**Hand-over note: purchasing office for the state technical schools**

They train drone technicians and want a servo camera gimbal with landing gear, in one unit, to go under their training multirotor. It must keep the camera level in roll and tilt by itself. They buy by open tender, 1,000 a year. Trainees will break these and mend them, so any piece must come off with ordinary hand tools, and servos and hardware must be common sizes with more than one source.

**Aircraft**
- It weighs 1.2 kg ready to fly, our unit and the camera included, and has a flat belly. They will drill it to our pattern inside an area 85 mm wide and 200 mm long, for M3 screws from above. Nothing of ours may rise past the belly's plane.
- Rotor shake starts at 80 Hz and blurs the picture when a camera is mounted hard.
- Supply is 5 V. We may draw 7.5 W.

**Camera**
- Pocket type, 150 g, up to 100 mm wide, 60 mm high and 25 mm deep with its lens, with a 1/4-20 tripod thread.
- Roll at least 25° each way and tilt at least 45° each way, at 70°/s or better, held for as long as the flight lasts.

**Landing gear**
- It must take a level touch-down at 1 m/s, on hard floors and short grass, in dry weather.
- Feet at least 220 mm apart across the aircraft. The belly stands no more than 200 mm off the ground.
- Parked with the camera level, 10 mm of ground clearance. The mount may touch the floor at no angle.
- The unit goes in a case 340 mm long and 310 mm wide inside.

**Mass:** 300 g without the camera.

We can offer what any drone-accessory firm can: printing, turning, milling, routing, sheet-metal work and circuit boards, with suppliers for mouldings, castings, extrusions, tube, rubber and springs.

**Design reasoning**

## What a landing and a long hold ask for

**Touch-down.** The energy is ½ × 1.2 × 1² = 0.6 J. If the legs give about 2.2 mm, the peak is 2 × 0.6 / 0.0022 = 545 N. The camera's weight sits forward, so I put the whole peak on the four front feet, about 135 N each.

**Roll.** At 30° the camera, 59 mm below the roll axis, pulls with 0.15 × 9.81 × 0.059 × sin 30° = 0.043 N m. Tray and yoke add about 0.02. Two rubber bands from yoke to skids centre the yoke and add 0.7 × 0.094 + 0.4 × 0.078 = 0.10. The sum is 0.16 N m.

**Servo.** A common 9 g servo stalls at 0.15 N m. I let it hold half of that, 0.075.

## Four choices

| Choice | Option | At the brief's limits | Verdict |
|---|---|---|---|
| Front legs | One 1.5 mm plate each | Bows at π²EI/4L² ≈ 19 N, against 135 | Lost |
| | Two plates 20 mm apart, joined by webs | The pair bends as one | Taken |
| Roll drive | Horn straight on the axis | 0.16 N m stalls the servo | Lost |
| | Four-bar linkage, 1.75:1 at level | 2.5:1 and 4.1:1 at the ends, so 0.064 N m at most | Taken |
| Shake | Dampers under the camera only | √(9,200/0.15)/2π = 39 Hz | Lost |
| | A second set above the whole gimbal | About 25 Hz, a third of 80 | Taken |
| Frame | Moulded legs and yoke | Several tools for 1,000 a year; one crack scraps a large piece | Lost |
| | Flat plates, tabbed and screwed | No form tools; each plate replaced alone | Taken |

## Legs and spine

Three ribs, each a crossbar with two legs, stand on a 73 × 181 mm spine. The front two form the braced pair. The rear one is single: it bows early and leaves the load to the skids and the front pair.

The worst section is where a rib's screw slot cuts 7.2 mm into its edge. The moment is 135 × (128 − 32) = 13,000 N mm. The net section has I ≈ 1,580 mm⁴, which gives about 92 MPa at 11.2 mm from the neutral axis. The slot's root raises that to an estimated 266 MPa. Glass-epoxy bears 300; phenolic laminate, at a third of that, would break.

The ribs' feet reach 5 mm below the 5 mm carbon skids. On a floor the aircraft stands on the feet, and the skids stop it after about 2° of nodding forward. On grass the feet sink and the skids carry.

## Where the camera hangs

It stands on a tray with its base 26 mm below the tilt axis, so its centre of mass lies near that axis. Its top front corner swings at √(34² + 18²) = 38.5 mm. The yoke's crossbar is 44.7 mm away, but the tie that holds the leads to it comes to 39.2 mm.

Ground clearance sets the leg length. The tray's cheeks end 33.6 mm above the floor at level and 16.3 mm above it at 30° of roll. A landing on grass takes up to 14.2 mm of that: 5 as the feet sink to the skids, 7 as the dampers close and 2.2 as the legs give. Legs 15 mm shorter would leave 1.4 mm for all this. A nod forward lowers the tray by only about 1.3 mm, and with the feet sunk the skids allow none.

## Roll and tilt drives

The yoke is two plates 17 mm apart. They turn on two 3 × 8 × 3 mm flanged bearings and one M3 bolt between brackets. The roll servo rides in the yoke. Its 12 mm horn pushes against a fixed ball 21 mm from the axis, and it turns about 60° each way. Loaded, the slow end moves at 500 × (1 − 0.039/0.15) / 4.1 ≈ 90°/s.

Tilt is a 1:1 parallelogram with 21.5 mm arms, which keep a 13.8 mm lever at 50°. It needs about 0.02 N m, against 0.075.

## Keeping rotor shake out

Four hollow silicone dampers of about 2.3 N/mm each carry a cradle on two shelves. Four more carry the camera plate. The roll linkage's fixed ball sits on the cradle, so the pushrod does not bridge the dampers.

## One joint for most plates

Tabs locate each joint. At 28 of them an M3 × 8 screw runs into a nut held in a T-shaped slot in the plate's edge.

| Pieces | Material | Process | What it asks of the shape |
|---|---|---|---|
| Spine, ribs, webs | FR4 | Routed | Inside corners of 0.8 mm or more; 1.7 mm slots for 1.5 mm sheet |
| Deck, shelves, end plate, cradle, brackets, yoke and tray plates | Phenolic laminate, lighter and lightly loaded here | Routed | The same; bearing seats reamed to 7.97 mm |
| Roll sleeve | Aluminium 6061-T6 | Turned | Plain tube |
| Pivot bushes | Acetal | Turned | One step |
| Servo block | Acetal | Routed, tapped | Flat sides |
| Board sleeves | Brass | Sawn tube | Square ends |
| Dampers, board mounts, buffers | Silicone | Moulded | Heads that fold through 5.5 mm holes |
| Camera pad | Cork | Die cut | Flat outline |
| Controller | FR4, four layers | Etched, reflowed | 50.5 mm square |

Bought: servos, horns, ball links, bearings, skid tubes, grommets, spacers, stand-offs, pushrods, rubber bands, headers, plugs, the cable tie, screws, nuts and washers.

## Leads

Both servo leads run along the crossbar between the yoke plates to a tie near the roll axis, where they move least. They then cross the front ribs with some slack to the controller, which sits on a deck between the rear and middle ribs. Both servos stalled draw 2 × 0.7 A × 5 V = 7.0 W.

## Building and mending

1. Build the tray, then close the yoke round it with its six bolts, the roll bolt already in the rear plate.
2. Fit the linkages with everything level. Snap the dampers and the front shelf onto the cradle, screw the brackets to it, then add the rear shelf.
3. Mount the controller on the deck. Join deck, ribs, webs and gimbal.
4. Add the spine, slide in the skids, plug in, and tie on the bands.

The tilt servo comes out sideways after its horn and two screws. The roll servo's ears lie between the yoke plates, so the yoke must be opened.

## Check against the brief

| Target | Verdict |
|---|---|
| 300 g | **Missed.** The pieces as sized add up to about 352 g. So 52 g must come off the plates and the steel screws and nuts, and how much the ribs can give has to be worked out with the landing load. If that falls short, the buyer must be asked whether a heavier unit will do |
| Belly area 85 × 200 mm | Met: 73 × 181 |
| Nothing past the belly plane | Met: the yoke's corner stays 2.4 mm short at full roll |
| Case 340 × 310 mm | Met: 305 × 281 |
| Belly 200 mm up at most; feet 220 mm apart | Met: 190; 255 |
| Level by itself | To be tested: the controller has a gyro and an accelerometer on the frame, and no sensor on the camera |
| Roll 25°, tilt 45° | Met: 30°, 50° |
| 70°/s | Met by calculation: 90 at the slowest end |
| Long hold with 150 g | To be tested: 0.064 N m, against an assumed 0.075 |
| Camera size and thread | Thread met. Size to be tested: a 60 mm high camera, on its soft dampers, passes the leads' tie by less than 1 mm |
| Ground clearance | Met when parked: 33.6 mm level, 16.3 mm at full roll, both less about 0.3 mm that the dampers sag. A landing on grass at full roll is to be tested: it leaves 16.3 − 5 − 7 − 2.2 = 2.1 mm, with the legs' give estimated and none counted for the rubber round the skids |
| 1 m/s level landing | To be tested: 266 of 300 MPa |
| Rotor shake | To be tested: 25 Hz estimated |
| 7.5 W | To be tested: 0.5 W is left for the controller |
| Hand tools, common sizes | Sizes met: 9 g servos, M2 and M3 screws and nuts, all sold by several makers. Plates, servos and rods come off with hand tools, the roll servo slowly; so do the pressed bearings, which a drift pushes out with about 7,000 × 0.03/8 × π × 8 × 1.5 × 0.2 = 200 N, if the laminate's modulus is 7,000 MPa and friction 0.2. A blade lifts the self-adhesive pad, and the board is unscrewed and replaced with its headers on |
| Dry weather | Met; the controller is uncovered |

Weak spots:
- A landing on one foot can put more than 135 N on it, and the rib has little margin. What it bears there has to be worked out along with the cut in mass.
- In a landing on grass at full roll, the tray touches if the legs give more than 2.2 + 2.1 = 4.3 mm. If a drop shows that, the legs must grow; the belly's height limit leaves them 10 mm.
- At full roll, looking down, a skid enters the picture. Whether that spoils the training is still to be asked of the buyer.
- The first place to look for mass is the ribs, webs and spine, about 133 g together.

Open point, not in the model that follows:
- The cut in mass holds up its release.

design.py (build123d, millimetres) builds the pieces and their assembly, and ends with product, the parts list, where each made piece names the folder of its shop programs. Its other words: bodies: what moves as one, the first standing still; joins: how the copies of a body hold; joints: a tree, each at 0 in the pose drawn; loops: pins that close a linkage; springs: their two ends; cables: drawn only; order: each copy with the way it comes from, and how far; show: about six seconds of the product at work; in_place: wound, tied or threaded where it sits; yearly: how many are made in a year; spec: the ratings, loads, sizes and flows of such a product; drives: what moves each axis; tools: tool points with their payload. Part 1 of 2:

FILE: design.py
"""Roll and tilt camera gimbal with landing gear, for a multirotor. It lies on its back: +y is forward, +z is down in flight."""

from math import atan2, cos, degrees, radians, sin, tan

from build123d import *


# Plates and their joints
GLASS_EPOXY = "FR4"  # ribs, webs and spine, which take the landing: the bare black core of a 1.6 mm board, 300 MPa or more, bought to IPC-4101 thickness class C
LAMINATE = "phenolic laminate"
T = 1.5  # every plate; the laminate comes within 0.15, the glass-epoxy within 0.075
SLOT_W = T + 0.2
RELIEF_R = 0.8  # least inside radius
TAB_SHORT = 1.4  # a tab is this much shorter than its round-ended slot, so that the thickest sheet clears at its corners
TAB_LEAD = 0.4
SCREWED_TAB = T - 0.15  # a tab under a screw's washer ends inside its slot, so that the washer clamps the slotted plate; the tab stops that plate from dishing further
LONG_SLOT = 18
M3_HOLE, M2_HOLE, M2_TAP_DRILL = 3.2, 2.2, 1.6
BRIDGE = 2  # from a plate's edge to the nut in its T-slot
POCKET_W, POCKET_L, T_SLOT_L = 5.6, 3.3, 7.2

# Fasteners
PAN = {2: (4, 1.6), 3: (5.6, 2.4)}  # head diameter and height
NUT = {2: (4, 1.6), 3: (5.5, 2.4)}  # across flats and height
SQUARE_NUT = {2: (4, 1.2)}
LOCK_NUT_H = 4
PLATE_SCREW_L = 8
PLATE_SCREW = f"pan head screw M3 x {PLATE_SCREW_L}, cross recess, with captive washer, ISO 10644"
WASHER_D, WASHER_T = 7, 0.5
WIDE_WASHER_D, WIDE_WASHER_T = 9, 0.8
RED_WASHER_D, RED_WASHER_T = 9, 1
SPACER_D = 7
STANDOFF_L, STANDOFF_STUD, STANDOFF_DEPTH = 6, 6, 4.5  # they stand clear of the spine's screw heads

# Rib; heights from its straight edge, stations along the leg's centre line
RIB_Z = STANDOFF_L + T
LEG_X, LEG_W, LEG_L, LEG_LEAN = 106.8, 26, 170.5, 7  # long enough for a landing on grass at full roll
BAND_H, CROWN_H, CROWN_X, RAMP_X = 26.5, 31.5, 36, 50
KNEE_R, CROOK_R = 30, 16
WINDOW_W, WINDOW_L, WINDOW_R, WINDOW_FIRST, WINDOW_PITCH, WINDOW_OFF = 11, 24, 3, 55.5, 34, 0.5
OUTER_WEBS = [(WINDOW_FIRST + k * WINDOW_PITCH, 10) for k in (0.5, 2.5)]  # station, offset outward
INNER_WEB = (WINDOW_FIRST + 1.5 * WINDOW_PITCH, -8)
FLAT_WEB = (67, 3)
EYE_AT = 176
EYE_D = 7.9  # the 5/16 inch panel hole of an AN931-3-5 grommet
KNEE_BOLT, MID_BOLT = (118, 25), (0, 13)
SPARE_HOLES = [(36, 4.5), (36, 24), (94, 27), (98.5, 4)]
DECK_H, DECK_SCREW_X, SPINE_SCREW_X = 25.5, 19, 18
DECK_Z = RIB_Z + DECK_H - T / 2  # underside of the deck and the shelves

# Along the frame; each plate's rear face
REAR_Y, DECK_L, RIB_GAP = 1.5, 82, 20
MID_Y = REAR_Y + T + DECK_L
FRONT_Y = MID_Y + T + RIB_GAP
END_Y = 175
RIB_YS = (REAR_Y, MID_Y, FRONT_Y)
DECK_Y = MID_Y - DECK_L / 2

# Web
WEB_L, WEB_WINDOW, WEB_WINDOW_X = 30, (7, 13, 2.5), 9.3

# Spine, which bolts to the aircraft
SPINE_W, SPINE_FROM, SPINE_TO = 73, -1.5, 179.5
SPINE_WINDOW_X, SPINE_WINDOW_W, SPINE_WINDOW_R = 20, 20, 3
SPINE_WINDOWS = [(14, 43), (47, 79), (117, 138), (142, 164)]
SPINE_MID_WINDOW_W, SPINE_MID_WINDOW = 12, (36, 11, 3)
SPINE_HOLE = (33, 45)
STANDOFF_X, STANDOFF_OFF = 32, 3.5  # a pair close beside each rib and the end plate; M3 screws enter from the aircraft's side
STANDOFF_YS = (*[y + T + STANDOFF_OFF for y in RIB_YS], END_Y - STANDOFF_OFF)

# Deck and controller
DECK_W = 72
DECK_WINDOW, DECK_WINDOW_AT = (22, 11.5, 3), (17, 15)
DECK_MID_WINDOW = (42, 12, 3)  # under the controller
STRAP_SLOT, STRAP_SLOT_AT = (11, 3), (27.5, 29.5)
BOARD_FORE = 1.5  # the controller and the openings round it lie this far ahead of the deck's middle
BOARD_W, BOARD_T, BOARD_PITCH, BOARD_TURN = 50.5, 1.6, 45, 45
MOUNT_H, MOUNT_TOP_D, MOUNT_TOP_H = 8.7, 14.5, 2.5
MOUNT_NECK_D, MOUNT_WAIST_D, MOUNT_BASE_D, MOUNT_BASE_H, MOUNT_FOOT_D, MOUNT_FOOT_H = 5.5, 7.5, 10, 2, 8, 1.8
MOUNT_SQUEEZE = 0.8  # the screws draw the board onto its mounts by this much; body and foot share it, but it is drawn at the foot alone
BOARD_SLEEVE_D, BOARD_SLEEVE_WALL, BOARD_SLEEVE_L = 4, 0.4, MOUNT_FOOT_H + T + MOUNT_H - MOUNT_SQUEEZE  # the board's screws draw up on it, not on the silicone
PIN_PITCH, PIN_W, PIN_OUT, PIN_TAIL, PIN_HOLE = 2.54, 0.64, 6, 3, 1  # 0.1 inch headers, for standard servo plugs
HEADER_X, RECEIVER_Y, RECEIVER_ROWS, OUTPUT_Y, OUTPUT_ROWS = 21.2, 9.4, 5, -7.8, 6
SERVO_ROWS, JUMPER_FROM_ROWS, JUMPER_TO_ROWS = (2, 4), (2, 3), (3, 5)  # counted from each header's front end
PLUG_W, PLUG_H, CONTACT_W = 2.45, 14, PIN_W - 0.04

# Skids
SKID_D = 5
SKID_L, SKID_FROM, SKID_WALL = 305, -65, 0.5
GROMMET_D, GROMMET_LIP, GROMMET_BORE = 11.1, 1.6, 4.75  # AN931-3-5, whose 3/16 inch bore grips the skid

# Dampers: hollow balls of 40 Shore A, 2.3 N/mm each; with the camera the gimbal bounces at 25 Hz, a third of the rotors' speed or less
DAMPER_D, DAMPER_LIP, DAMPER_RIM, DAMPER_HOLE, DAMPER_BODY_D, DAMPER_GAP = 10.5, 1.5, 0.6, 5.5, 10, 5
DAMPER_PIP_D, DAMPER_PIP_H = 3.5, 0.5
DAMPER_WALL, DAMPER_BORE, DAMPER_SEAT_D, CRADLE_GAP = 0.8, 4, 7.5, 7
BUFFER_HEAD_D = 9.5
BUFFER_TRAVEL = 1.5  # the camera sinks 0.2 by its weight, and meets the buffers only in a landing

# Shelves, end plate and cradle: the gimbal's soft mounting
SHELF_W, DAMPER_X = 61, 25
REAR_DAMPER_Y, REAR_SHELF_TO, SHELF_NOTCH_W, SHELF_NOTCH_Y, SHELF_HOLE = 121, 129.8, 38, 127.1, (9.5, 124)
FRONT_DAMPER_Y, FRONT_SHELF_FROM, END_SCREW_X = 167.5, 162.5, 11
END_W, END_H, END_CORNER = 76, 29.5, (5, 3)
END_WINDOW, END_WINDOW_H, END_WINDOW_PITCH = (16, 11, 3), 15, 22
CRADLE_Z = DECK_Z - CRADLE_GAP - T
CRADLE_END, CRADLE_WAIST_W, ROD_NOTCH_X, ROD_NOTCH_YS = 5, 54, -5, (154.8, 160.5)
CRADLE_WINDOW = (22, 16, 3)

# Roll axis
YOKE_Y, ROLL_Z, ROLL_POSE, ROLL_RANGE = 141.5, RIB_Z + 42.6, 1.5, 30
YOKE_GAP = 17
BEARING_D, BEARING_W, BEARING_FLANGE_D, BEARING_FLANGE_T, BEARING_RING_D = 8, 3, 9.2, 0.6, 4.3
BEARING_SEAT = BEARING_D - 0.03  # press fit for an MF83ZZ; its flange and the sleeve keep it in
SEAT_LEAD = 0.2
SHIM_D, SHIM_T = 6, 0.5
SLEEVE_D, SLEEVE_BORE, SLEEVE_L = 5, 3.1, YOKE_GAP - 2 * BEARING_FLANGE_T
ROLL_COLLAR_D, ROLL_COLLAR_L, ROLL_BOLT_L = 6, 3, 35
BRACKET_OFF = SLEEVE_L / 2 + BEARING_W + SHIM_T  # from the yoke's middle to each bracket
BRACKET_YS = [YOKE_Y + end * (BRACKET_OFF + T / 2) for end in (-1, 1)]
BRACKET_H = ROLL_Z - CRADLE_Z - T
BRACKET_W, BRACKET_SIDE_H, BRACKET_TOP_R, BRACKET_FLANK_R = 32, 13, 6.5, 16
BRACKET_SCREW_X, BRACKET_SLOT = 10.5, 8  # the screw stands on the side away from the pushrod

# Yoke; across from its middle and up from the roll axis
ARM_IN, ARM_OUT, ARM_TOP, BAR_TOP, BAR_BOTTOM = 67, 81.5, 70.3, 14.3, -4
YOKE_CROOK_R, YOKE_KNEE_R = 12, 18
BELLY, BELLY_RAMP = -8.4, (-28, -48)  # the deeper corner that holds the roll servo
HUB_R = 7
MID_BOLTS = [(-8.7, 10.3), (8.7, 10.3)]
CORNER_BOLTS = [(-66.5, 15.3), (76, 7)]
TIP_BOLTS = [(-78, 66.5), (78, 66.5)]
YOKE_SPARE_HOLES = [(66.5, 15.3), (-78.7, -5.5), (-36.5, -3)]
TILT_H, TILT_RANGE = 59, 50
PIVOT_PLATE_X, PIVOT_SLOT, PIVOT_SLOT_OFF, PIVOT_PLATE_BELOW = 69.3, 5, 5.3, 9.5
SERVO_PLATE_X, SERVO_SLOT, SERVO_SLOT_HS, SERVO_PLATE_HS = 74.7, 16, (25, 44.5), (15.5, 54)
PIVOT_D, PIVOT_PLAY, BUSH_D, EDGE_BREAK = 6, 0.25, 12, 0.3
JOURNAL_D = PIVOT_D - 0.1

# Servo; from the underside of its ears, on the output's axis
SERVO = "hobby servo micro 9 g, plastic gears, 0.15 N m, with potentiometer"
SERVO_L, SERVO_W, SERVO_UP, SERVO_DOWN, SERVO_END = 22.8, 12.2, 6.8, 15.9, 6.1
SERVO_MID = SERVO_END - SERVO_L / 2
EAR_L, EAR_T, EAR_PITCH = 32.3, 2.5, 27.8
EAR_XS = (SERVO_MID - EAR_PITCH / 2, SERVO_MID + EAR_PITCH / 2)
COLLAR_D, COLLAR_H, GEAR_COVER_D = 11.6, 4, 5.6
SPLINE_D, SPLINE_ROOT_D, SPLINE_TEETH, SPLINE_H = 4.8, 4.3, 21, 3
SPLINE_TOP = SERVO_UP + COLLAR_H + SPLINE_H
LEAD_Z, WIRE_D = 4 - SERVO_DOWN, 1.2
ROLL_SERVO_AT, TILT_SERVO_H, SERVO_RELIEF_R = (-54.2, 1), 39.4, 1
OPENING_L, OPENING_W = SERVO_L + 0.5, SERVO_W + 0.5
HORN_TOP, HORN_T, HORN_HUB_D, HORN_TIP_D = SPLINE_TOP + 0.8, 1.5, 7.2, 4.4
BLOCK_L, BLOCK_W, BLOCK_UP, BLOCK_DOWN, BLOCK_SCREW_IN, BLOCK_THREAD = 8, 10.5, 12.5, 4, 2.3, 5

# Linkages: a parallelogram for tilt, and a reducing four-bar for roll
TILT_CRANK, SPARE_ANCHOR = 21.5, 13
ROLL_CRANK, ROLL_ANCHOR, ROLL_CRANK_LEAN = 12, 21, 3  # the horn leans outward, which evens the torque at the two ends
SERVO_STALL, SERVO_SPEED = 0.15, 500
BALL_D, BALL_TOP, BALL_FOOT = 4.75, 1.7, 2.5
SOCKET_D, SOCKET_W, SOCKET_L, SOCKET_SHANK_D, SOCKET_FLOOR = 6.5, 2.4, 8, 3.6, 3
ROD_D, TILT_ROD_L, ROLL_ROD_L = 2, 12, 48

# Tray; heights from the tilt axis
TRAY_L, TRAY_W, FLOOR_H = 123, 41, 34.5
TRAY_DAMPER_AT = (48.7, 16)
FLOOR_TAB_Y, FLOOR_SLOT = 12, 10
SPARE_SLOT, SPARE_SLOT_X, SPARE_SLOT_YS = (8.7, 3.5), 11, (-12, 15)
BELT_SLOT, BELT_SLOT_AT = (8.5, 3.5), (32, 11.3)
CAMERA_PLATE_L, CAMERA_PLATE_H = 107, FLOOR_H - DAMPER_GAP - T
CAMERA_SCREW_D, CAMERA_SCREW_IN, CAMERA_SCREW_HEAD, CAMERA_SCREW_SLOT = 6.35, 4.5, (10, 2.5), 1.2  # 1/4-20 UNC tripod thread
CAMERA_Y, CAMERA_SLIDE, CAMERA_SLOT_W, DRIVER_SLOT_W = 5.5, 22, 6.5, 5  # the screw slides each way; a driver reaches it ahead of the stiffener
KEYHOLE_D, KEYHOLE_Y = 11, -5.5  # the screw comes out here, for a camera that is strapped on
CAMERA_WINDOW, CAMERA_WINDOW_X = (12, 19, 3), 43.5
PAD_L, PAD_W, PAD_T, PAD_CORNER_R, PAD_ROOM = 58, 27, 2, 2, 0.5  # self-adhesive cork; it grips the camera, and lifts it clear of the dampers' heads
PAD_SLOT_W = CAMERA_SCREW_D - 0.35  # its edges pinch the screw, which stays where it is slid
CAMERA_SCREW_L = T + PAD_T + CAMERA_SCREW_IN
STIFFENER_H, STIFFENER_NOTCH, STIFFENER_SLOT, STIFFENER_TAB_H, STIFFENER_TAB_X = 9.5, (8, 2.8), 5, 6.2, 22
CHEEK_TOP, CHEEK_SHOULDER, CHEEK_WAIST, CHEEK_FOOT_R, CHEEK_SIDE_R = 47, 37.5, 22, 9, 30
CHEEK_WINDOW, CHEEK_WINDOW_H = (18, 16, 5), 17
LEVER_TIP_R = 3.5

# Rubber bands and cable tie
BAND_W, BAND_SKID_Y, BAND_BOLT_OFF, KNOT_TURNS, KNOT_D = 1.5, 140.5, 3.6, 4, 8.4
BAND_T, BAND_FREE = 0.4, 82  # the rest of each band is wound round the skid, until this length is left unstretched
TIE_W, TIE_T, TIE_Y, TIE_HEAD, BUNDLE_AT, BUNDLE_R = 2.5, 1, -5, (4.5, 4.7, 3.6), (6, 16.3), 2.5

ON_BASE = (Align.CENTER, Align.CENTER, Align.MIN)
HANGING = (Align.CENTER, Align.CENTER, Align.MAX)
SIDES = (-1, 1)


def both_sides(points):
    return [(side * x, y) for x, y in points for side in SIDES]


def four_corners(x, y, middle=0):
    return [(i * x, middle + j * y) for j in SIDES for i in SIDES]


def on_leg(station, offset=0):
    """A point of the right leg, from its station and its offset outward."""
    lean = radians(LEG_LEAN)
    return LEG_X + station * sin(lean) + offset * cos(lean), station * cos(lean) - offset * sin(lean)


def on_edge(x, y, inward):
    """A place on a plate's edge; inward is the bearing, in degrees, of the way into the plate."""
    return Location((x, y), inward - 90)


def corners_at(sketch, points):
    return [v for v in sketch.vertices() if any(abs(v.X - x) + abs(v.Y - y) < 0.01 for x, y in points)]


def holes(diameter, points):
    with Locations(*points):
        Circle(diameter / 2, mode=Mode.SUBTRACT)


def slots(length, places, screwed=False):
    """Slots for another plate's tabs, with the hole for its T-slot screw in the middle."""
    with Locations(*places):
        SlotOverall(length, SLOT_W, mode=Mode.SUBTRACT)
        if screwed:
            Circle(M3_HOLE / 2, mode=Mode.SUBTRACT)


def tabs(slot_length, places, depth=T):
    """Tabs with a lead-in, relieved at the root so that the shoulder seats."""
    half = (slot_length - TAB_SHORT) / 2
    with Locations(*places):
        Polygon((half, 0), (-half, 0), (-half, TAB_LEAD - depth), (TAB_LEAD - half, -depth), (half - TAB_LEAD, -depth), (half, TAB_LEAD - depth), align=None)
        with Locations((-half - RELIEF_R, 0), (half + RELIEF_R, 0)):
            Circle(RELIEF_R, mode=Mode.SUBTRACT)


def t_slots(places):
    """Ways for an M3 screw, each with a pocket that keeps its nut from turning."""
    with Locations(*places):
        SlotOverall(2 * T_SLOT_L, M3_HOLE, rotation=90, mode=Mode.SUBTRACT)
        with Locations((0, BRIDGE + POCKET_L / 2)):
            RectangleRounded(POCKET_W, POCKET_L, RELIEF_R, mode=Mode.SUBTRACT)
        with Locations((0, BRIDGE + RELIEF_R)):
            SlotCenterToCenter(POCKET_W, 2 * RELIEF_R, mode=Mode.SUBTRACT)


def windows(size, places):
    with Locations(*places):
        RectangleRounded(*size, mode=Mode.SUBTRACT)


def servo_opening(place):
    """Takes a standard 9 g micro servo and its two M2 screws."""
    with Locations(place):
        windows((OPENING_L, OPENING_W, RELIEF_R), [(SERVO_MID, 0)])
        holes(M2_HOLE, [(x, 0) for x in EAR_XS])


# Frame


def make_rib():
    edge = LEG_W / 2 / cos(radians(LEG_LEAN))
    knee, crook = (LEG_X + edge, 0), (LEG_X - edge + BAND_H * tan(radians(LEG_LEAN)), BAND_H)
    with BuildPart() as rib:
        with BuildSketch() as outline:
            with BuildLine():
                Polyline(on_leg(LEG_L, -LEG_W / 2), crook, (RAMP_X, BAND_H), (CROWN_X, CROWN_H), (0, CROWN_H), (0, 0), knee, on_leg(LEG_L, LEG_W / 2))
                ThreePointArc(on_leg(LEG_L, LEG_W / 2), on_leg(LEG_L + LEG_W / 2), on_leg(LEG_L, -LEG_W / 2))
            make_face()
            fillet(corners_at(outline, [knee]), KNEE_R)
            fillet(corners_at(outline, [crook, (RAMP_X, BAND_H), (CROWN_X, CROWN_H)]), CROOK_R)
            windows((WINDOW_W, WINDOW_L, WINDOW_R), [Location(on_leg(WINDOW_FIRST + k * WINDOW_PITCH, WINDOW_OFF), -LEG_LEAN) for k in range(4)])
            slots(LONG_SLOT, [Location(on_leg(*at), 90 - LEG_LEAN) for at in (*OUTER_WEBS, INNER_WEB)], screwed=True)
            slots(LONG_SLOT, [FLAT_WEB, (DECK_SCREW_X, DECK_H)], screwed=True)
            tabs(LONG_SLOT, [on_edge(SPINE_SCREW_X, 0, 90)], SCREWED_TAB)
            t_slots([on_edge(SPINE_SCREW_X, 0, 90)])
            holes(EYE_D, [on_leg(EYE_AT)])
            holes(M3_HOLE, [KNEE_BOLT, *SPARE_HOLES])
            mirror(about=Plane.YZ)
            holes(M3_HOLE, [MID_BOLT])
        extrude(amount=T)
    return rib.part


def make_web():
    ends = [on_edge(0, side * RIB_GAP / 2, -90 * side) for side in SIDES]
    with BuildPart() as web:
        with BuildSketch():
            Rectangle(WEB_L, RIB_GAP)
            tabs(LONG_SLOT, ends, SCREWED_TAB)
            t_slots(ends)
            windows(WEB_WINDOW, both_sides([(WEB_WINDOW_X, 0)]))
        extrude(amount=T)
    return web.part


def make_spine():
    with BuildPart() as spine:
        with BuildSketch():
            with Locations((0, (SPINE_FROM + SPINE_TO) / 2)):
                RectangleRounded(SPINE_W, SPINE_TO - SPINE_FROM, 1)
            for start, end in SPINE_WINDOWS:
                windows((SPINE_WINDOW_W, end - start, SPINE_WINDOW_R), both_sides([(SPINE_WINDOW_X, (start + end) / 2)]))
                windows((SPINE_MID_WINDOW_W, end - start, SPINE_WINDOW_R), [(0, (start + end) / 2)])
            windows(SPINE_MID_WINDOW, [(0, FRONT_Y - RIB_GAP / 2)])
            slots(LONG_SLOT, both_sides([(SPINE_SCREW_X, y + T / 2) for y in (*RIB_YS, END_Y)]), screwed=True)
            holes(M3_HOLE, both_sides([SPINE_HOLE, *[(STANDOFF_X, y) for y in STANDOFF_YS]]))
        extrude(amount=T)
    return spine.part


def make_deck():
    ends = [on_edge(x, y, -90 if y > 0 else 90) for x, y in four_corners(DECK_SCREW_X, DECK_L / 2)]
    with BuildPart() as deck:
        with BuildSketch():
            Rectangle(DECK_W, DECK_L)
            tabs(LONG_SLOT, ends, SCREWED_TAB)
            t_slots(ends)
            windows(DECK_WINDOW, four_corners(*DECK_WINDOW_AT, BOARD_FORE))
            windows(DECK_MID_WINDOW, [(0, BOARD_FORE)])
            with Locations(*four_corners(*STRAP_SLOT_AT, BOARD_FORE)):
                SlotOverall(*STRAP_SLOT, mode=Mode.SUBTRACT)
            with Locations(Location((0, BOARD_FORE), BOARD_TURN)):
                holes(MOUNT_NECK_D, four_corners(BOARD_PITCH / 2, BOARD_PITCH / 2))
        extrude(amount=T)
    return deck.part


def make_rear_shelf():
    root, notch = FRONT_Y + T, both_sides([(SHELF_NOTCH_W / 2, SHELF_NOTCH_Y)])
    ends = [on_edge(side * DECK_SCREW_X, root, 90) for side in SIDES]
    with BuildPart() as shelf:
        with BuildSketch() as outline:
            with Locations((0, root)):
                Rectangle(SHELF_W, REAR_SHELF_TO - root, align=(Align.CENTER, Align.MIN))
            with Locations((0, SHELF_NOTCH_Y)):
                Rectangle(SHELF_NOTCH_W, SHELF_W, align=(Align.CENTER, Align.MIN), mode=Mode.SUBTRACT)  # room for the bracket
            fillet(corners_at(outline, [*notch, *both_sides([(SHELF_W / 2, REAR_SHELF_TO)])]), 1.5)
            tabs(LONG_SLOT, ends, SCREWED_TAB)
            t_slots(ends)
            holes(DAMPER_HOLE, both_sides([(DAMPER_X, REAR_DAMPER_Y)]))
            holes(M3_HOLE, both_sides([SHELF_HOLE]))
        extrude(amount=T)
    return shelf.part


def make_front_shelf():
    ends = [on_edge(side * END_SCREW_X, END_Y, -90) for side in SIDES]
    with BuildPart() as shelf:
        with BuildSketch() as outline:
            with Locations((0, FRONT_SHELF_FROM)):
                Rectangle(SHELF_W, END_Y - FRONT_SHELF_FROM, align=(Align.CENTER, Align.MIN))
            fillet(outline.vertices().group_by(Axis.Y)[0], 3)
            tabs(LONG_SLOT, ends, SCREWED_TAB)
            t_slots(ends)
            holes(DAMPER_HOLE, both_sides([(DAMPER_X, FRONT_DAMPER_Y)]))
        extrude(amount=T)
    return shelf.part


def make_end_plate():
    x, (across, down) = END_W / 2, END_CORNER
    feet = [on_edge(side * SPINE_SCREW_X, 0, 90) for side in SIDES]
    with BuildPart() as plate:
        with BuildSketch():
            Polygon((-x, 0), (x, 0), (x, END_H - down), (x - across, END_H), (across - x, END_H), (-x, END_H - down), align=None)
            tabs(LONG_SLOT, feet, SCREWED_TAB)
            t_slots(feet)
            slots(LONG_SLOT, both_sides([(END_SCREW_X, DECK_H)]), screwed=True)
            windows(END_WINDOW, [(k * END_WINDOW_PITCH, END_WINDOW_H) for k in (-1, 0, 1)])
        extrude(amount=T)
    return plate.part


def make_cradle():
    rear, front = REAR_DAMPER_Y - CRADLE_END, FRONT_DAMPER_Y + CRADLE_END
    wide, waist = SHELF_W / 2, CRADLE_WAIST_W / 2
    right = [(wide, rear), (wide, SHELF_NOTCH_Y), (waist, REAR_SHELF_TO), (waist, ROD_NOTCH_YS[0]), (wide, ROD_NOTCH_YS[1]), (wide, front)]
    left = [(-x, y) for x, y in reversed(right)]
    notch = [(ROD_NOTCH_X, y) for y in reversed(ROD_NOTCH_YS)]  # the roll pushrod swings through it
    with BuildPart() as cradle:
        with BuildSketch() as outline:
            Polygon(*right, *left[:2], *notch, *left[2:], align=None)
            fillet(outline.vertices(), 2)
            windows(CRADLE_WINDOW, [(0, YOKE_Y)])
            slots(BRACKET_SLOT, [(0, y) for y in BRACKET_YS])
            holes(M3_HOLE, [(BRACKET_SCREW_X, y) for y in BRACKET_YS])
            holes(DAMPER_HOLE, both_sides([(DAMPER_X, REAR_DAMPER_Y), (DAMPER_X, FRONT_DAMPER_Y)]))
        extrude(amount=T)
    return cradle.part


def make_roll_bracket():
    x = BRACKET_W / 2
    with BuildPart() as bracket:
        with BuildSketch():
            with BuildLine():
                Polyline((-x, BRACKET_SIDE_H), (-x, 0), (x, 0), (x, BRACKET_SIDE_H))
                for side in SIDES:
                    RadiusArc((side * x, BRACKET_SIDE_H), (side * BRACKET_TOP_R, BRACKET_H), side * BRACKET_FLANK_R)
                ThreePointArc((BRACKET_TOP_R, BRACKET_H), (0, BRACKET_H + BRACKET_TOP_R), (-BRACKET_TOP_R, BRACKET_H))
            make_face()
            tabs(BRACKET_SLOT, [on_edge(0, 0, 90)])
            t_slots([on_edge(BRACKET_SCREW_X, 0, 90)])
            holes(M3_HOLE, [(0, BRACKET_H)])
            holes(M2_HOLE, [(0, BRACKET_H - ROLL_ANCHOR), (0, BRACKET_H - SPARE_ANCHOR)])  # for the roll pushrod's ball
        extrude(amount=T)
    return bracket.part


def make_skid():
    with BuildPart() as skid:
        with BuildSketch():
            Circle(SKID_D / 2)
            Circle(SKID_D / 2 - SKID_WALL, mode=Mode.SUBTRACT)
        extrude(amount=SKID_L)
    return skid.part


# Yoke


def make_yoke_plate():
    crooks, knee = both_sides([(ARM_IN, BAR_TOP)]), (ARM_OUT, BAR_BOTTOM)
    ramp = [(BELLY_RAMP[1], BELLY), (BELLY_RAMP[0], BAR_BOTTOM)]
    with BuildPart() as plate:
        with BuildSketch() as outline:
            Polygon((-ARM_OUT, BELLY), *ramp, knee, (ARM_OUT, ARM_TOP), (ARM_IN, ARM_TOP), *reversed(crooks), (-ARM_IN, ARM_TOP), (-ARM_OUT, ARM_TOP), align=None)
            fillet(corners_at(outline, crooks), YOKE_CROOK_R)
            fillet(corners_at(outline, [knee, *ramp]), YOKE_KNEE_R)
            fillet(corners_at(outline, [(-ARM_OUT, BELLY), *both_sides([(ARM_OUT, ARM_TOP)])]), 1)
            Circle(HUB_R)
            fillet([v for v in outline.vertices() if abs(v.X) < HUB_R and abs(v.Y - BAR_BOTTOM) < 0.01], 4)
            holes(BEARING_SEAT, [(0, 0)])
            holes(M3_HOLE, [*MID_BOLTS, *CORNER_BOLTS, *TIP_BOLTS, *YOKE_SPARE_HOLES])
            slots(PIVOT_SLOT, [Location(at, 90) for at in four_corners(PIVOT_PLATE_X, PIVOT_SLOT_OFF, TILT_H)])
            slots(SERVO_SLOT, [Location(at, 90) for at in both_sides([(SERVO_PLATE_X, h) for h in SERVO_SLOT_HS])])
            servo_opening(ROLL_SERVO_AT)
            with Locations((ROLL_SERVO_AT[0] + SERVO_MID, ROLL_SERVO_AT[1])):
                holes(2 * SERVO_RELIEF_R, four_corners(OPENING_L / 2 - SERVO_RELIEF_R - RELIEF_R, OPENING_W / 2))
        extrude(amount=T)
        chamfer([e for e in plate.edges().filter_by(GeomType.CIRCLE) if abs(2 * e.radius - BEARING_SEAT) < 0.01 and e.is_closed], SEAT_LEAD)
    return plate.part


def make_pivot_plate():
    with BuildPart() as plate:
        with BuildSketch():
            with Locations((0, -PIVOT_PLATE_BELOW)):
                Rectangle(YOKE_GAP, PIVOT_PLATE_BELOW + ARM_TOP - TILT_H, align=(Align.CENTER, Align.MIN))
            tabs(PIVOT_SLOT, [on_edge(x, y, 180 if x > 0 else 0) for x, y in four_corners(YOKE_GAP / 2, PIVOT_SLOT_OFF)])
            holes(PIVOT_D, [(0, 0)])
        extrude(amount=T)
    return plate.part


def make_servo_plate():
    low, high = SERVO_PLATE_HS
    with BuildPart() as plate:
        with BuildSketch():
            with Locations((0, low)):
                Rectangle(YOKE_GAP, high - low, align=(Align.CENTER, Align.MIN))
            tabs(SERVO_SLOT, [on_edge(x, y, 180 if x > 0 else 0) for x, y in both_sides([(YOKE_GAP / 2, h) for h in SERVO_SLOT_HS])])
            servo_opening(Location((0, TILT_SERVO_H), 90))
        extrude(amount=T)
    return plate.part


def make_roll_sleeve():
    with BuildPart() as sleeve:
        Cylinder(SLEEVE_D / 2, SLEEVE_L, align=ON_BASE)
        Hole(SLEEVE_BORE / 2)
        chamfer(sleeve.edges().filter_by(GeomType.CIRCLE), EDGE_BREAK)
    return sleeve.part


BUSH_COLLAR = PIVOT_PLATE_X - T / 2 - PIVOT_PLAY - TRAY_L / 2 - T
BUSH_L = BUSH_COLLAR + T + 2 * PIVOT_PLAY


def make_pivot_bush():
    with BuildPart() as bush:
        Cylinder(BUSH_D / 2, BUSH_COLLAR, align=ON_BASE)
        Cylinder(JOURNAL_D / 2, BUSH_L, align=ON_BASE)
        Hole(SLEEVE_BORE / 2)
        chamfer([e for e in bush.edges().filter_by(GeomType.CIRCLE) if e.radius > PIVOT_D / 2 or abs(e.center().Z - BUSH_COLLAR) > 0.01], EDGE_BREAK)
    return bush.part


def make_servo_block():
    """Takes the roll servo's inner screw, and keeps its lead against the yoke plate."""
    with BuildPart() as block:
        with BuildSketch() as outline:
            with Locations((0, -BLOCK_DOWN)):
                Rectangle(BLOCK_W, BLOCK_DOWN + BLOCK_UP, align=(Align.MAX, Align.MIN))
            fillet(outline.vertices().group_by(Axis.Y)[-1], BLOCK_W / 2 - 0.25)
        extrude(amount=BLOCK_L)
        with Locations(Location((0, 0, BLOCK_SCREW_IN), (0, 90, 0))):
            Hole(1, BLOCK_THREAD)  # M2
            Hole(M2_TAP_DRILL / 2, BLOCK_W)
    return block.part


# Tray


def make_tray_floor():
    ends = [on_edge(side * TRAY_L / 2, 0, 90 + 90 * side) for side in SIDES]
    with BuildPart() as floor:
        with BuildSketch():
            Rectangle(TRAY_L, TRAY_W)
            tabs(FLOOR_SLOT, [end * Pos(side * FLOOR_TAB_Y, 0) for end in ends for side in SIDES])
            t_slots(ends)
            slots(LONG_SLOT, both_sides([(STIFFENER_TAB_X, 0)]))
            holes(DAMPER_HOLE, [*four_corners(*TRAY_DAMPER_AT), *[(0, side * TRAY_DAMPER_AT[1]) for side in SIDES]])
            with Locations(*both_sides([(SPARE_SLOT_X, y) for y in SPARE_SLOT_YS])):
                SlotOverall(*SPARE_SLOT, mode=Mode.SUBTRACT)
            windows((BELT_SLOT[1], BELT_SLOT[0], 1), four_corners(*BELT_SLOT_AT))
            with Locations((0, CAMERA_Y)):
                SlotCenterToCenter(2 * CAMERA_SLIDE, DRIVER_SLOT_W, mode=Mode.SUBTRACT)
        extrude(amount=T)
    return floor.part


def make_camera_plate():
    with BuildPart() as plate:
        with BuildSketch():
            RectangleRounded(CAMERA_PLATE_L, TRAY_W, 1)
            holes(DAMPER_HOLE, [*four_corners(*TRAY_DAMPER_AT), *[(0, side * TRAY_DAMPER_AT[1]) for side in SIDES]])
            with Locations((0, CAMERA_Y)):
                SlotCenterToCenter(2 * CAMERA_SLIDE, CAMERA_SLOT_W, mode=Mode.SUBTRACT)
            with Locations((-CAMERA_SLIDE, (CAMERA_Y + KEYHOLE_Y) / 2)):
                Rectangle(CAMERA_SLOT_W, CAMERA_Y - KEYHOLE_Y, mode=Mode.SUBTRACT)
            holes(KEYHOLE_D, [(-CAMERA_SLIDE, KEYHOLE_Y)])
            windows((BELT_SLOT[1], BELT_SLOT[0], 1), four_corners(*BELT_SLOT_AT))  # for the camera's straps
            windows(CAMERA_WINDOW, both_sides([(CAMERA_WINDOW_X, 0)]))
        extrude(amount=T)
    return plate.part


def pad_corners():
    """The pad runs round the camera screw's slot, which lies on y = 0; it leaves the keyhole and the front buffer's head free."""
    x, y, slot = PAD_L / 2, PAD_W / 2, PAD_SLOT_W / 2
    start, end = KEYHOLE_D / 2 + PAD_ROOM - CAMERA_SLIDE, CAMERA_SLIDE + slot
    side = BUFFER_HEAD_D / 2 + PAD_ROOM
    notch = TRAY_DAMPER_AT[1] - CAMERA_Y - side
    return [(start, -y), (x, -y), (x, y), (side, y), (side, notch), (-side, notch), (-side, y), (-x, y), (-x, slot), (end, slot), (end, -slot), (start, -slot)]


def make_camera_pad():
    with BuildPart() as pad:
        with BuildSketch() as outline:
            Polygon(*pad_corners(), align=None)
            fillet(outline.vertices(), PAD_CORNER_R)
        extrude(amount=PAD_T)
    return pad.part


def make_stiffener():
    notch_l, notch_h = STIFFENER_NOTCH
    with BuildPart() as stiffener:
        with BuildSketch():
            Rectangle(TRAY_L, STIFFENER_H, align=(Align.CENTER, Align.MIN))
            windows((2 * notch_l, 2 * notch_h, 1), both_sides([(TRAY_L / 2, 0)]))  # over the floor's nuts
            tabs(LONG_SLOT, [on_edge(side * STIFFENER_TAB_X, 0, 90) for side in SIDES])
            tabs(STIFFENER_SLOT, [on_edge(side * TRAY_L / 2, STIFFENER_TAB_H, 90 + 90 * side) for side in SIDES])
        extrude(amount=T)
    return stiffener.part


def cheek_sketch(lever):
    x, foot = TRAY_W / 2, (CHEEK_FOOT_R * cos(radians(50)), -CHEEK_FOOT_R * sin(radians(50)))
    with BuildSketch() as cheek:
        with BuildLine():
            ThreePointArc((x, CHEEK_SHOULDER), (0, CHEEK_TOP), (-x, CHEEK_SHOULDER))
            for side in SIDES:
                Line((side * x, CHEEK_SHOULDER), (side * x, CHEEK_WAIST))
                RadiusArc((side * x, CHEEK_WAIST), (side * foot[0], foot[1]), side * (CHEEK_SIDE_R + CHEEK_FOOT_R))
            ThreePointArc(foot, (0, -CHEEK_FOOT_R), (-foot[0], foot[1]))
        make_face()
        if lever:
            with Locations((-TILT_CRANK / 2, 0)):
                SlotCenterToCenter(TILT_CRANK, 2 * LEVER_TIP_R)
            fillet([v for v in cheek.vertices() if -TILT_CRANK + 1 < v.X < -1 and abs(abs(v.Y) - LEVER_TIP_R) < 0.01], 2.5)
            holes(M2_HOLE, [(-TILT_CRANK, 0)])
        windows(CHEEK_WINDOW, [(0, CHEEK_WINDOW_H)])
        slots(FLOOR_SLOT, both_sides([(FLOOR_TAB_Y, FLOOR_H + T / 2)]))
        slots(STIFFENER_SLOT, [Location((0, FLOOR_H + T + STIFFENER_TAB_H), 90)])
        holes(M3_HOLE, [(0, 0), (0, FLOOR_H + T / 2)])
    return cheek.sketch


def make_cheek():
    with BuildPart() as cheek:
        extrude(cheek_sketch(lever=False), amount=T, dir=(0, 0, 1))
    return cheek.part


def make_lever_cheek():
    with BuildPart() as cheek:
        extrude(cheek_sketch(lever=True), amount=T, dir=(0, 0, 1))
    return cheek.part


# Rubber


def stacked(steps, start):
    """Half the section of a round piece, from its steps (diameter, height, edge radius) upward."""
    with BuildSketch(Plane.XZ) as section:
        z = start
        for diameter, height, radius in steps:
            with Locations((0, z + height / 2)):
                if radius:
                    RectangleRounded(diameter, height, radius)
                else:
                    Rectangle(diameter, height)
            z += height
        split(bisect_by=Plane.YZ)
    return section.sketch


def damper_section(gap):
    """Joins two plates; z = 0 is the lower one's underside. It is open below, so that its coned heads fold through their holes."""
    head, neck, seat, ball, bore, pip = (d / 2 for d in (DAMPER_D, DAMPER_HOLE, DAMPER_SEAT_D, DAMPER_BODY_D, DAMPER_BORE, DAMPER_PIP_D))
    low, middle, high, top = T, T + gap / 2, T + gap, 2 * T + gap
    crown, inner_seat = top + DAMPER_LIP, seat - DAMPER_WALL / 2
    with BuildSketch(Plane.XZ) as section:
        with BuildLine():
            Polyline((inner_seat, low + DAMPER_WALL), (bore, low + DAMPER_WALL), (bore, -DAMPER_LIP), (neck, -DAMPER_LIP),
                     (head, -DAMPER_RIM), (head, 0), (neck, 0), (neck, low), (seat, low))
            ThreePointArc((seat, low), (ball, middle), (seat, high))
            Polyline((seat, high), (neck, high), (neck, top), (head, top), (head, top + DAMPER_RIM), (neck, crown), (pip, crown), (pip, crown + DAMPER_PIP_H),
                     (0, crown + DAMPER_PIP_H), (0, crown - DAMPER_WALL), (bore, crown - DAMPER_WALL), (bore, high - DAMPER_WALL), (inner_seat, high - DAMPER_WALL))
            ThreePointArc((inner_seat, high - DAMPER_WALL), (ball - DAMPER_WALL, middle), (inner_seat, low + DAMPER_WALL))
        make_face()
    return section.sketch


def make_damper():
    with BuildPart() as damper:
        revolve(damper_section(DAMPER_GAP), Axis.Z)
    return damper.part


def make_cradle_damper():
    with BuildPart() as damper:
        revolve(damper_section(CRADLE_GAP), Axis.Z)
    return damper.part


def make_buffer():
    """Sits in the camera plate, clear of the tray floor; its head is coned and hollow, to fold through the hole."""
    body = DAMPER_GAP - BUFFER_TRAVEL
    with BuildPart() as buffer:
        revolve(stacked([(BUFFER_HEAD_D, DAMPER_LIP, 0), (DAMPER_HOLE, T, 0), (DAMPER_BODY_D, body, 1)], -DAMPER_LIP), Axis.Z)
        chamfer(buffer.edges().sort_by(Axis.Z)[0], DAMPER_LIP - DAMPER_RIM)
        with Locations((0, 0, -DAMPER_LIP)):
            Cylinder(DAMPER_BORE / 2, DAMPER_LIP + T + body / 2, align=ON_BASE, mode=Mode.SUBTRACT)
    return buffer.part


def make_board_mount():
    steps = [(MOUNT_FOOT_D, MOUNT_FOOT_H, 0.5), (MOUNT_NECK_D, T, 0), (MOUNT_BASE_D, MOUNT_BASE_H, 0.5),
             (MOUNT_WAIST_D, MOUNT_H - MOUNT_BASE_H - MOUNT_TOP_H, 0), (MOUNT_TOP_D, MOUNT_TOP_H, 0.5)]
    with BuildPart() as mount:
        revolve(stacked(steps, -MOUNT_FOOT_H), Axis.Z)
        Hole(BOARD_SLEEVE_D / 2)
    return mount.part


def make_board_sleeve():
    with BuildPart() as sleeve:
        Cylinder(BOARD_SLEEVE_D / 2, BOARD_SLEEVE_L, align=ON_BASE)
        Hole(BOARD_SLEEVE_D / 2 - BOARD_SLEEVE_WALL)
    return sleeve.part


def make_grommet():
    lip = (GROMMET_D, GROMMET_LIP, 0.7)
    with BuildPart() as grommet:
        revolve(stacked([lip, (EYE_D, T, 0), lip], -GROMMET_LIP), Axis.Z)
        Hole(GROMMET_BORE / 2)
    return grommet.part


def loop_sketch(start_r, end_r, length):
    """The outline round two circles, the second at x = length."""
    lean = (start_r - end_r) / length
    nx, ny = lean, (1 - lean**2) ** 0.5
    with BuildSketch() as loop:
        Circle(start_r)
        with Locations((length, 0)):
            Circle(end_r)
        Polygon((start_r * nx, -start_r * ny), (length + end_r * nx, -end_r * ny), (length + end_r * nx, end_r * ny), (start_r * nx, start_r * ny), align=None)
    return loop.sketch


def make_rubber_band(span, rise):
    """Hitched round the skid at the origin; hooked over a bolt span away and rise along it."""
    slope = atan2(rise, span)
    slanted = Plane(origin=(0, 0, -BAND_W / 2), x_dir=(cos(slope), 0, sin(slope)), z_dir=(-sin(slope), 0, cos(slope)))
    with BuildPart() as band:
        extrude(loop_sketch(SKID_D / 2 + BAND_T, 1.5 + BAND_T, span), amount=2 * span, both=True)
        extrude(loop_sketch(SKID_D / 2, 1.5, span), amount=2 * span, both=True, mode=Mode.SUBTRACT)
        split(bisect_by=slanted, keep=Keep.TOP)
        split(bisect_by=slanted.offset(BAND_W), keep=Keep.BOTTOM)
        revolve(stacked([(KNOT_D, BAND_W, 0.6)] * KNOT_TURNS, -KNOT_TURNS * BAND_W / 2), Axis.Z)
        Cylinder(SKID_D / 2, 2 * KNOT_TURNS * BAND_W, mode=Mode.SUBTRACT)
    return band.part


def make_cable_tie(span):
    """Drawn round a spacer at the origin and the leads at x = span."""
    with BuildPart() as tie:
        extrude(loop_sketch(SPACER_D / 2 + TIE_T, BUNDLE_R + TIE_T, span), amount=TIE_W / 2, both=True)
        with Locations((span - 1, BUNDLE_R + 0.4 + TIE_HEAD[2] / 2)):
            Box(TIE_HEAD[0], TIE_HEAD[2], TIE_HEAD[1])
        extrude(loop_sketch(SPACER_D / 2, BUNDLE_R, span), amount=TIE_HEAD[1], both=True, mode=Mode.SUBTRACT)
    return tie.part


# Controller


def header_pins(rows):
    """Row by row from the front: signal, plus, ground."""
    return [(k * PIN_PITCH, ((rows - 1) / 2 - row) * PIN_PITCH) for row in range(rows) for k in (-1, 0, 1)]


HEADERS = ((RECEIVER_Y, RECEIVER_ROWS), (OUTPUT_Y, OUTPUT_ROWS))


def make_controller():
    with BuildPart() as board:
        with BuildSketch():
            Rectangle(BOARD_W, BOARD_W)
            holes(M3_HOLE, four_corners(BOARD_PITCH / 2, BOARD_PITCH / 2))
            holes(PIN_HOLE, [(HEADER_X + x, middle + y) for middle, rows in HEADERS for x, y in header_pins(rows)])
        extrude(amount=BOARD_T)
    return board.part


def make_header(rows):
    with BuildPart() as header:
        Box(3 * PIN_PITCH, rows * PIN_PITCH, PIN_PITCH, align=ON_BASE)
        with Locations(*[(x, y, -PIN_TAIL) for x, y in header_pins(rows)]):
            Box(PIN_W, PIN_W, PIN_TAIL + PIN_PITCH + PIN_OUT, align=ON_BASE)
    return header.part


def make_plug(poles):
    with BuildPart() as plug:
        Box(PLUG_W + (poles - 1) * PIN_PITCH, PLUG_W, PLUG_H, align=ON_BASE)
        with GridLocations(PIN_PITCH, 0, poles, 1):
            Box(CONTACT_W, CONTACT_W, PIN_OUT + 1, align=ON_BASE, mode=Mode.SUBTRACT)
            with Locations((0, 0, PLUG_H)):
                Box(1.7, 1.7, 2, align=HANGING, mode=Mode.SUBTRACT)
    return plug.part


# Servo and linkage


def make_servo_case():
    with BuildPart() as case:
        with BuildSketch(Plane.XY.offset(-SERVO_DOWN)):
            with Locations((SERVO_MID, 0)):
                RectangleRounded(SERVO_L, SERVO_W, 0.6)
        extrude(amount=SERVO_DOWN + SERVO_UP)
        with BuildSketch(Plane.XY.offset(3.6), Plane.XY.offset(5.5 - SERVO_DOWN)):  # seams of lid and floor
            with Locations((SERVO_MID, 0)):
                Rectangle(SERVO_L + 1, SERVO_W + 1)
                Rectangle(SERVO_L - 0.5, SERVO_W - 0.5, mode=Mode.SUBTRACT)
        extrude(amount=0.25, mode=Mode.SUBTRACT)
        with BuildSketch():
            with Locations((SERVO_MID, 0)):
                RectangleRounded(EAR_L, SERVO_W, 1)
            holes(M2_HOLE, [(x, 0) for x in EAR_XS])
        extrude(amount=EAR_T)
        with BuildSketch(Plane.XY.offset(SERVO_UP)):
            Circle(COLLAR_D / 2)
            with Locations((-COLLAR_D / 2 - 0.8, 0)):
                Circle(GEAR_COVER_D / 2)
        extrude(amount=COLLAR_H)
        with Locations((0, 0, SERVO_UP + COLLAR_H)):
            Hole(SPLINE_D / 2 + 0.05, COLLAR_H)
        with Locations((SERVO_END, 0, LEAD_Z)):
            Box(3, 3 * WIRE_D + 0.6, WIRE_D + 0.6, mode=Mode.SUBTRACT)  # the lead's way out
        with Locations(*[(SERVO_MID + x, y, -SERVO_DOWN) for x, y in four_corners(SERVO_L / 2 - 1.5, SERVO_W / 2 - 1.5)]):
            Cylinder(1, 0.6, align=ON_BASE, mode=Mode.SUBTRACT)  # case screws
    return case.part


def spline_sketch():
    with BuildSketch() as spline:
        Polygon(*[Vector((SPLINE_ROOT_D if k % 2 else SPLINE_D) / 2, 0).rotate(Axis.Z, 180 * k / SPLINE_TEETH) for k in range(2 * SPLINE_TEETH)], align=None)
    return Plane.XY.offset(SPLINE_TOP) * spline.sketch


def make_servo_output():
    with BuildPart() as output:
        extrude(spline_sketch(), amount=-SPLINE_H)
        with Locations((0, 0, SERVO_UP)):
            Cylinder(SPLINE_D / 2 + 0.01, COLLAR_H, align=ON_BASE)
        with Locations((0, 0, SPLINE_TOP)):
            Hole(1, 4.5)  # M2
    return output.part


def make_horn(crank):
    with BuildPart() as horn:
        extrude(Plane.XY.offset(HORN_TOP) * loop_sketch(HORN_HUB_D / 2, HORN_TIP_D / 2, crank), amount=-HORN_T)
        with Locations((0, 0, HORN_TOP)):
            Cylinder(HORN_HUB_D / 2, HORN_TOP - SPLINE_TOP + SPLINE_H - 0.5, align=HANGING)
            with Locations((0, 0), (crank, 0)):
                Hole(M2_HOLE / 2)
            with Locations(*[(x, 0) for x in range(7, int(crank) - 2, 3)]):
                Hole(0.5)
        extrude(spline_sketch(), amount=-SPLINE_H, mode=Mode.SUBTRACT)
    return horn.part


def make_link_ball():
    with BuildPart() as ball:
        Sphere(BALL_D / 2)
        split(bisect_by=Plane.XY.offset(BALL_TOP), keep=Keep.BOTTOM)
        with Locations((0, 0, -BALL_FOOT)):
            Cylinder(1.55, BALL_FOOT, align=ON_BASE)
            Cylinder(2.1, 0.6, align=ON_BASE)
        Hole(1.025)
    return ball.part


def make_link_socket():
    with BuildPart() as socket:
        Cylinder(SOCKET_D / 2, SOCKET_W)
        with BuildSketch(Plane.YZ.offset(SOCKET_FLOOR - 0.6)):
            Circle(SOCKET_SHANK_D / 2)
        extrude(amount=SOCKET_L - SOCKET_FLOOR + 0.6)
        Sphere(BALL_D / 2 + 0.02, mode=Mode.SUBTRACT)
        with Locations(Location((SOCKET_L, 0, 0), (0, 90, 0))):
            Hole(ROD_D / 2, SOCKET_L - SOCKET_FLOOR)  # M2
    return socket.part


# Standard parts


def make_ring(outside, bore, height):
    with BuildPart() as ring:
        Cylinder(outside / 2, height, align=ON_BASE)
        Hole(bore / 2)
    return ring.part


def make_bearing_outer():
    """z = 0 is the flange's free face; the shields lie 0.3 below the faces."""
    with BuildPart() as outer:
        Cylinder(BEARING_D / 2, BEARING_W, align=ON_BASE)
        Cylinder(BEARING_FLANGE_D / 2, BEARING_FLANGE_T, align=ON_BASE)
        Hole(BEARING_RING_D / 2 + 0.03)
        with Locations((0, 0, 0), (0, 0, BEARING_W)):
            Cylinder(BEARING_D / 2 - 0.6, 0.6, mode=Mode.SUBTRACT)
    return outer.part

def make_pan_screw(d, length):
    head_d, head_h = PAN[d]
    with BuildPart() as screw:
        Cylinder(head_d / 2, head_h, align=ON_BASE)
        fillet(screw.edges().sort_by(Axis.Z)[-1], head_h / 2)
        Cylinder(d / 2, length, align=HANGING)
        with Locations((0, 0, head_h)):
            for turn in (0, 90):
                Box(d, d / 4, head_h / 2, rotation=(0, 0, turn), align=HANGING, mode=Mode.SUBTRACT)
    return screw.part


def make_nut(d, locking=False):
    flats, height = NUT[d]
    with BuildPart() as nut:
        with BuildSketch():
            RegularPolygon(flats / 2, 6, major_radius=False)
        extrude(amount=height)
        if locking:
            Cylinder(2.6, LOCK_NUT_H, align=ON_BASE)
        Hole(d / 2)
    return nut.part


def make_square_nut(d):
    """Kept from turning by a servo's case beside it."""
    flats, height = SQUARE_NUT[d]
    with BuildPart() as nut:
        Box(flats, flats, height, align=ON_BASE)
        Hole(d / 2)
    return nut.part


def make_standoff():
    """z = 0 is the face that seats on the spine; the stud points to -z."""
    with BuildPart() as standoff:
        with BuildSketch():
            RegularPolygon(NUT[3][0] / 2, 6, major_radius=False)
        extrude(amount=STANDOFF_L)
        Cylinder(1.5, STANDOFF_STUD, align=HANGING)
        with Locations((0, 0, STANDOFF_L)):
            Hole(1.5, STANDOFF_DEPTH)  # M3
    return standoff.part


def make_camera_screw():
    """A slotted 1/4-20 UNC tripod screw, which a 4 mm screwdriver turns through the tray floor"""
    head_d, head_h = CAMERA_SCREW_HEAD
    with BuildPart() as screw:
        Cylinder(head_d / 2, head_h, align=ON_BASE)
        chamfer(screw.edges().sort_by(Axis.Z)[-1], EDGE_BREAK)
        with Locations((0, 0, head_h)):
            Box(head_d, CAMERA_SCREW_SLOT, CAMERA_SCREW_SLOT, align=HANGING, mode=Mode.SUBTRACT)
        Cylinder(CAMERA_SCREW_D / 2, CAMERA_SCREW_L, align=HANGING)
    return screw.part


def make_rod(length):
    with BuildPart() as rod:
        Cylinder(ROD_D / 2, length, align=HANGING)
    return rod.part


# Places


def aim(at, z, x=None):
    """A place at a point, with its z and x along the given ways."""
    return Plane(origin=at, z_dir=z, x_dir=x or ((0, 1, 0) if abs(Vector(z).X) > 0.9 else (1, 0, 0))).location


def up(height):
    return Pos(0, 0, height)


def across(y, z=0):
    """A plate that stands across the frame, with its rear face at y."""
    return Location((0, y + T, z), (90, 0, 0))


def along(x, z=0):
    """A plate that stands along the frame, centred on x."""
    return aim((x - T / 2, 0, z), (1, 0, 0), (0, 1, 0))


def point(place, x=0, y=0, z=0):
    return tuple((place * Pos(x, y, z)).position)


def way(place, x=0, y=0, z=1):
    return tuple(Vector(point(place, x, y, z)) - place.position)


def web_place(side, at=None):
    """The middle of a web: flat beside the spine, or at a station and offset of a leg."""
    x, h = on_leg(*at) if at else FLAT_WEB
    return Location((side * x, FRONT_Y - RIB_GAP / 2, RIB_Z + h), (0, side * (LEG_LEAN - 90) if at else 0, 0))


def pushrod(start, end, length):
    """The places of two sockets and their rod, between the places of two balls."""
    run = (end.position - start.position).normalized()
    normal = Vector(way(start)) - run * run.dot(Vector(way(start)))
    return [aim(start.position, normal, run), aim(end.position, normal, -run)], aim((start.position + end.position) / 2 + run * length / 2, run, normal)


FORE, AFT, TOP, BOTTOM = (0, 1, 0), (0, -1, 0), (0, 0, 1), (0, 0, -1)
YOKE = Location((0, YOKE_Y, ROLL_Z), (0, ROLL_POSE, 0))
TRAY = YOKE * up(TILT_H)
BOARD = Location((0, DECK_Y + BOARD_FORE, DECK_Z + T + MOUNT_H), (0, 0, BOARD_TURN))
YOKE_FACE = YOKE_GAP / 2 + T
EYE_X, EYE_Z = on_leg(EYE_AT)[0], RIB_Z + on_leg(EYE_AT)[1]

# A T-joint's place lies on the plate's edge, with x along that edge and z toward the screw's head
OUTER_WEB_PLACES = [web_place(side, at) for side in SIDES for at in OUTER_WEBS]
WEB_JOINTS = [web * aim((0, end * RIB_GAP / 2, 0), (0, end, 0)) for end in SIDES for web in OUTER_WEB_PLACES]
DECK_JOINTS = [aim((side * DECK_SCREW_X, DECK_Y + end * DECK_L / 2, RIB_Z + DECK_H), (0, end, 0)) for end in SIDES for side in SIDES]
SHELF_JOINTS = [aim((side * x, y, RIB_Z + DECK_H), out) for x, y, out in ((DECK_SCREW_X, FRONT_Y + T, AFT), (END_SCREW_X, END_Y, FORE)) for side in SIDES]
SPINE_JOINTS = [aim((side * SPINE_SCREW_X, y + T / 2, RIB_Z), BOTTOM) for y in (*RIB_YS, END_Y) for side in SIDES]
BRACKET_JOINTS = [aim((BRACKET_SCREW_X, y, CRADLE_Z + T), BOTTOM) for y in BRACKET_YS]
TRAY_JOINTS = [TRAY * aim((side * TRAY_L / 2, 0, FLOOR_H + T / 2), (side, 0, 0)) for side in SIDES]
T_JOINTS = [*WEB_JOINTS, *DECK_JOINTS, *SHELF_JOINTS, *TRAY_JOINTS, *SPINE_JOINTS, *BRACKET_JOINTS]
IN_POCKET = Location((0, 0, -BRIDGE - NUT[3][1]), (0, 0, 90))
STANDOFFS = [aim((x, y, STANDOFF_L), BOTTOM) for x, y in both_sides([(STANDOFF_X, y) for y in STANDOFF_YS])]

# A through bolt's place lies on the front plate's front face, with z forward
RIB_BOLTS = [aim((x, FRONT_Y + T, RIB_Z + h), FORE) for x, h in (*both_sides([KNEE_BOLT]), MID_BOLT)]
MID_PLACES, CORNER_PLACES, TIP_PLACES = ([YOKE * aim((x, YOKE_FACE, h), FORE) for x, h in bolts] for bolts in (MID_BOLTS, CORNER_BOLTS, TIP_BOLTS))
TURNED = Rot(180, 0, 0)
RIB_REAR, YOKE_REAR = up(-RIB_GAP - 2 * T) * TURNED, up(-2 * YOKE_FACE) * TURNED

ROLL_ENDS = [YOKE * aim((0, end * SLEEVE_L / 2, 0), (0, end, 0)) for end in SIDES]
PIVOTS = [TRAY * aim((side * TRAY_L / 2, 0, 0), (side, 0, 0)) for side in SIDES]
BOARD_CORNERS = [BOARD * Pos(x, y) for x, y in four_corners(BOARD_PITCH / 2, BOARD_PITCH / 2)]
BOARD_SCREWS = [corner * up(-BOARD_SLEEVE_L) for corner in BOARD_CORNERS[1:3]]
CAMERA_SEAT = TRAY * Pos(0, CAMERA_Y, CAMERA_PLATE_H - PAD_T)

ROLL_SERVO = YOKE * aim((ROLL_SERVO_AT[0], YOKE_GAP / 2 - EAR_T, ROLL_SERVO_AT[1]), FORE)
TILT_SERVO = YOKE * aim((SERVO_PLATE_X + T / 2 + EAR_T, 0, TILT_SERVO_H), (-1, 0, 0), TOP)
SERVO_EARS = [ROLL_SERVO * Pos(EAR_XS[0], 0), *[TILT_SERVO * Pos(x, 0) for x in EAR_XS]]
ROLL_HORN = aim(ROLL_SERVO.position, FORE, BOTTOM) * Rot(0, 0, ROLL_CRANK_LEAN)
TILT_HORN = aim(TILT_SERVO.position, way(TILT_SERVO), AFT)
BALLS = [
    ROLL_HORN * Pos(ROLL_CRANK, 0, HORN_TOP - HORN_T - BALL_FOOT) * TURNED,
    aim((0, YOKE_Y + BRACKET_OFF + T + BALL_FOOT, ROLL_Z - ROLL_ANCHOR), FORE),
    TILT_HORN * Pos(TILT_CRANK, 0, HORN_TOP + BALL_FOOT),
    TRAY * aim((TRAY_L / 2 - BALL_FOOT, -TILT_CRANK, 0), (-1, 0, 0)),
]
ROLL_SOCKETS, ROLL_ROD = pushrod(*BALLS[:2], ROLL_ROD_L)
TILT_SOCKETS, TILT_ROD = pushrod(*BALLS[2:], TILT_ROD_L)

BAND_HOOKS = [tip * YOKE_REAR * up(BAND_BOLT_OFF) for tip in TIP_PLACES]
BAND_KNOTS = [Vector(side * EYE_X, BAND_SKID_Y, EYE_Z) for side in SIDES]
BAND_RUNS = [Vector(hook.position.X - knot.X, 0, hook.position.Z - knot.Z) for hook, knot in zip(BAND_HOOKS, BAND_KNOTS)]
TIE_RUN = Vector(BUNDLE_AT[0] - MID_BOLTS[1][0], 0, BUNDLE_AT[1] - MID_BOLTS[1][1])


def plug_place(header, row, column):
    middle, rows = HEADERS[header]
    x, y = header_pins(rows)[3 * row + column]
    return BOARD * Pos(HEADER_X + x, middle + y, BOARD_T + PIN_PITCH)


SERVO_PLUGS = [plug_place(1, row, 1) for row in SERVO_ROWS]
JUMPER_PLUGS = [plug_place(0, row, 0) for row in JUMPER_FROM_ROWS] + [plug_place(1, row, 0) for row in JUMPER_TO_ROWS]

if __name__ == "__main__":
    rib, web, bracket, skid, grommet = make_rib(), make_web(), make_roll_bracket(), make_skid(), make_grommet()
    yoke_plate, pivot_plate, servo_plate, bush = make_yoke_plate(), make_pivot_plate(), make_servo_plate(), make_pivot_bush()
    damper, cradle_damper, buffer = make_damper(), make_cradle_damper(), make_buffer()
    mount, board_sleeve, standoff = make_board_mount(), make_board_sleeve(), make_standoff()
    case, output, ball, socket = make_servo_case(), make_servo_output(), make_link_ball(), make_link_socket()
    outer_ring, inner_ring = make_bearing_outer(), make_ring(BEARING_RING_D, 3, BEARING_W)
    plate_screw, plate_washer = make_pan_screw(3, PLATE_SCREW_L), make_ring(WASHER_D, 3, WASHER_T)
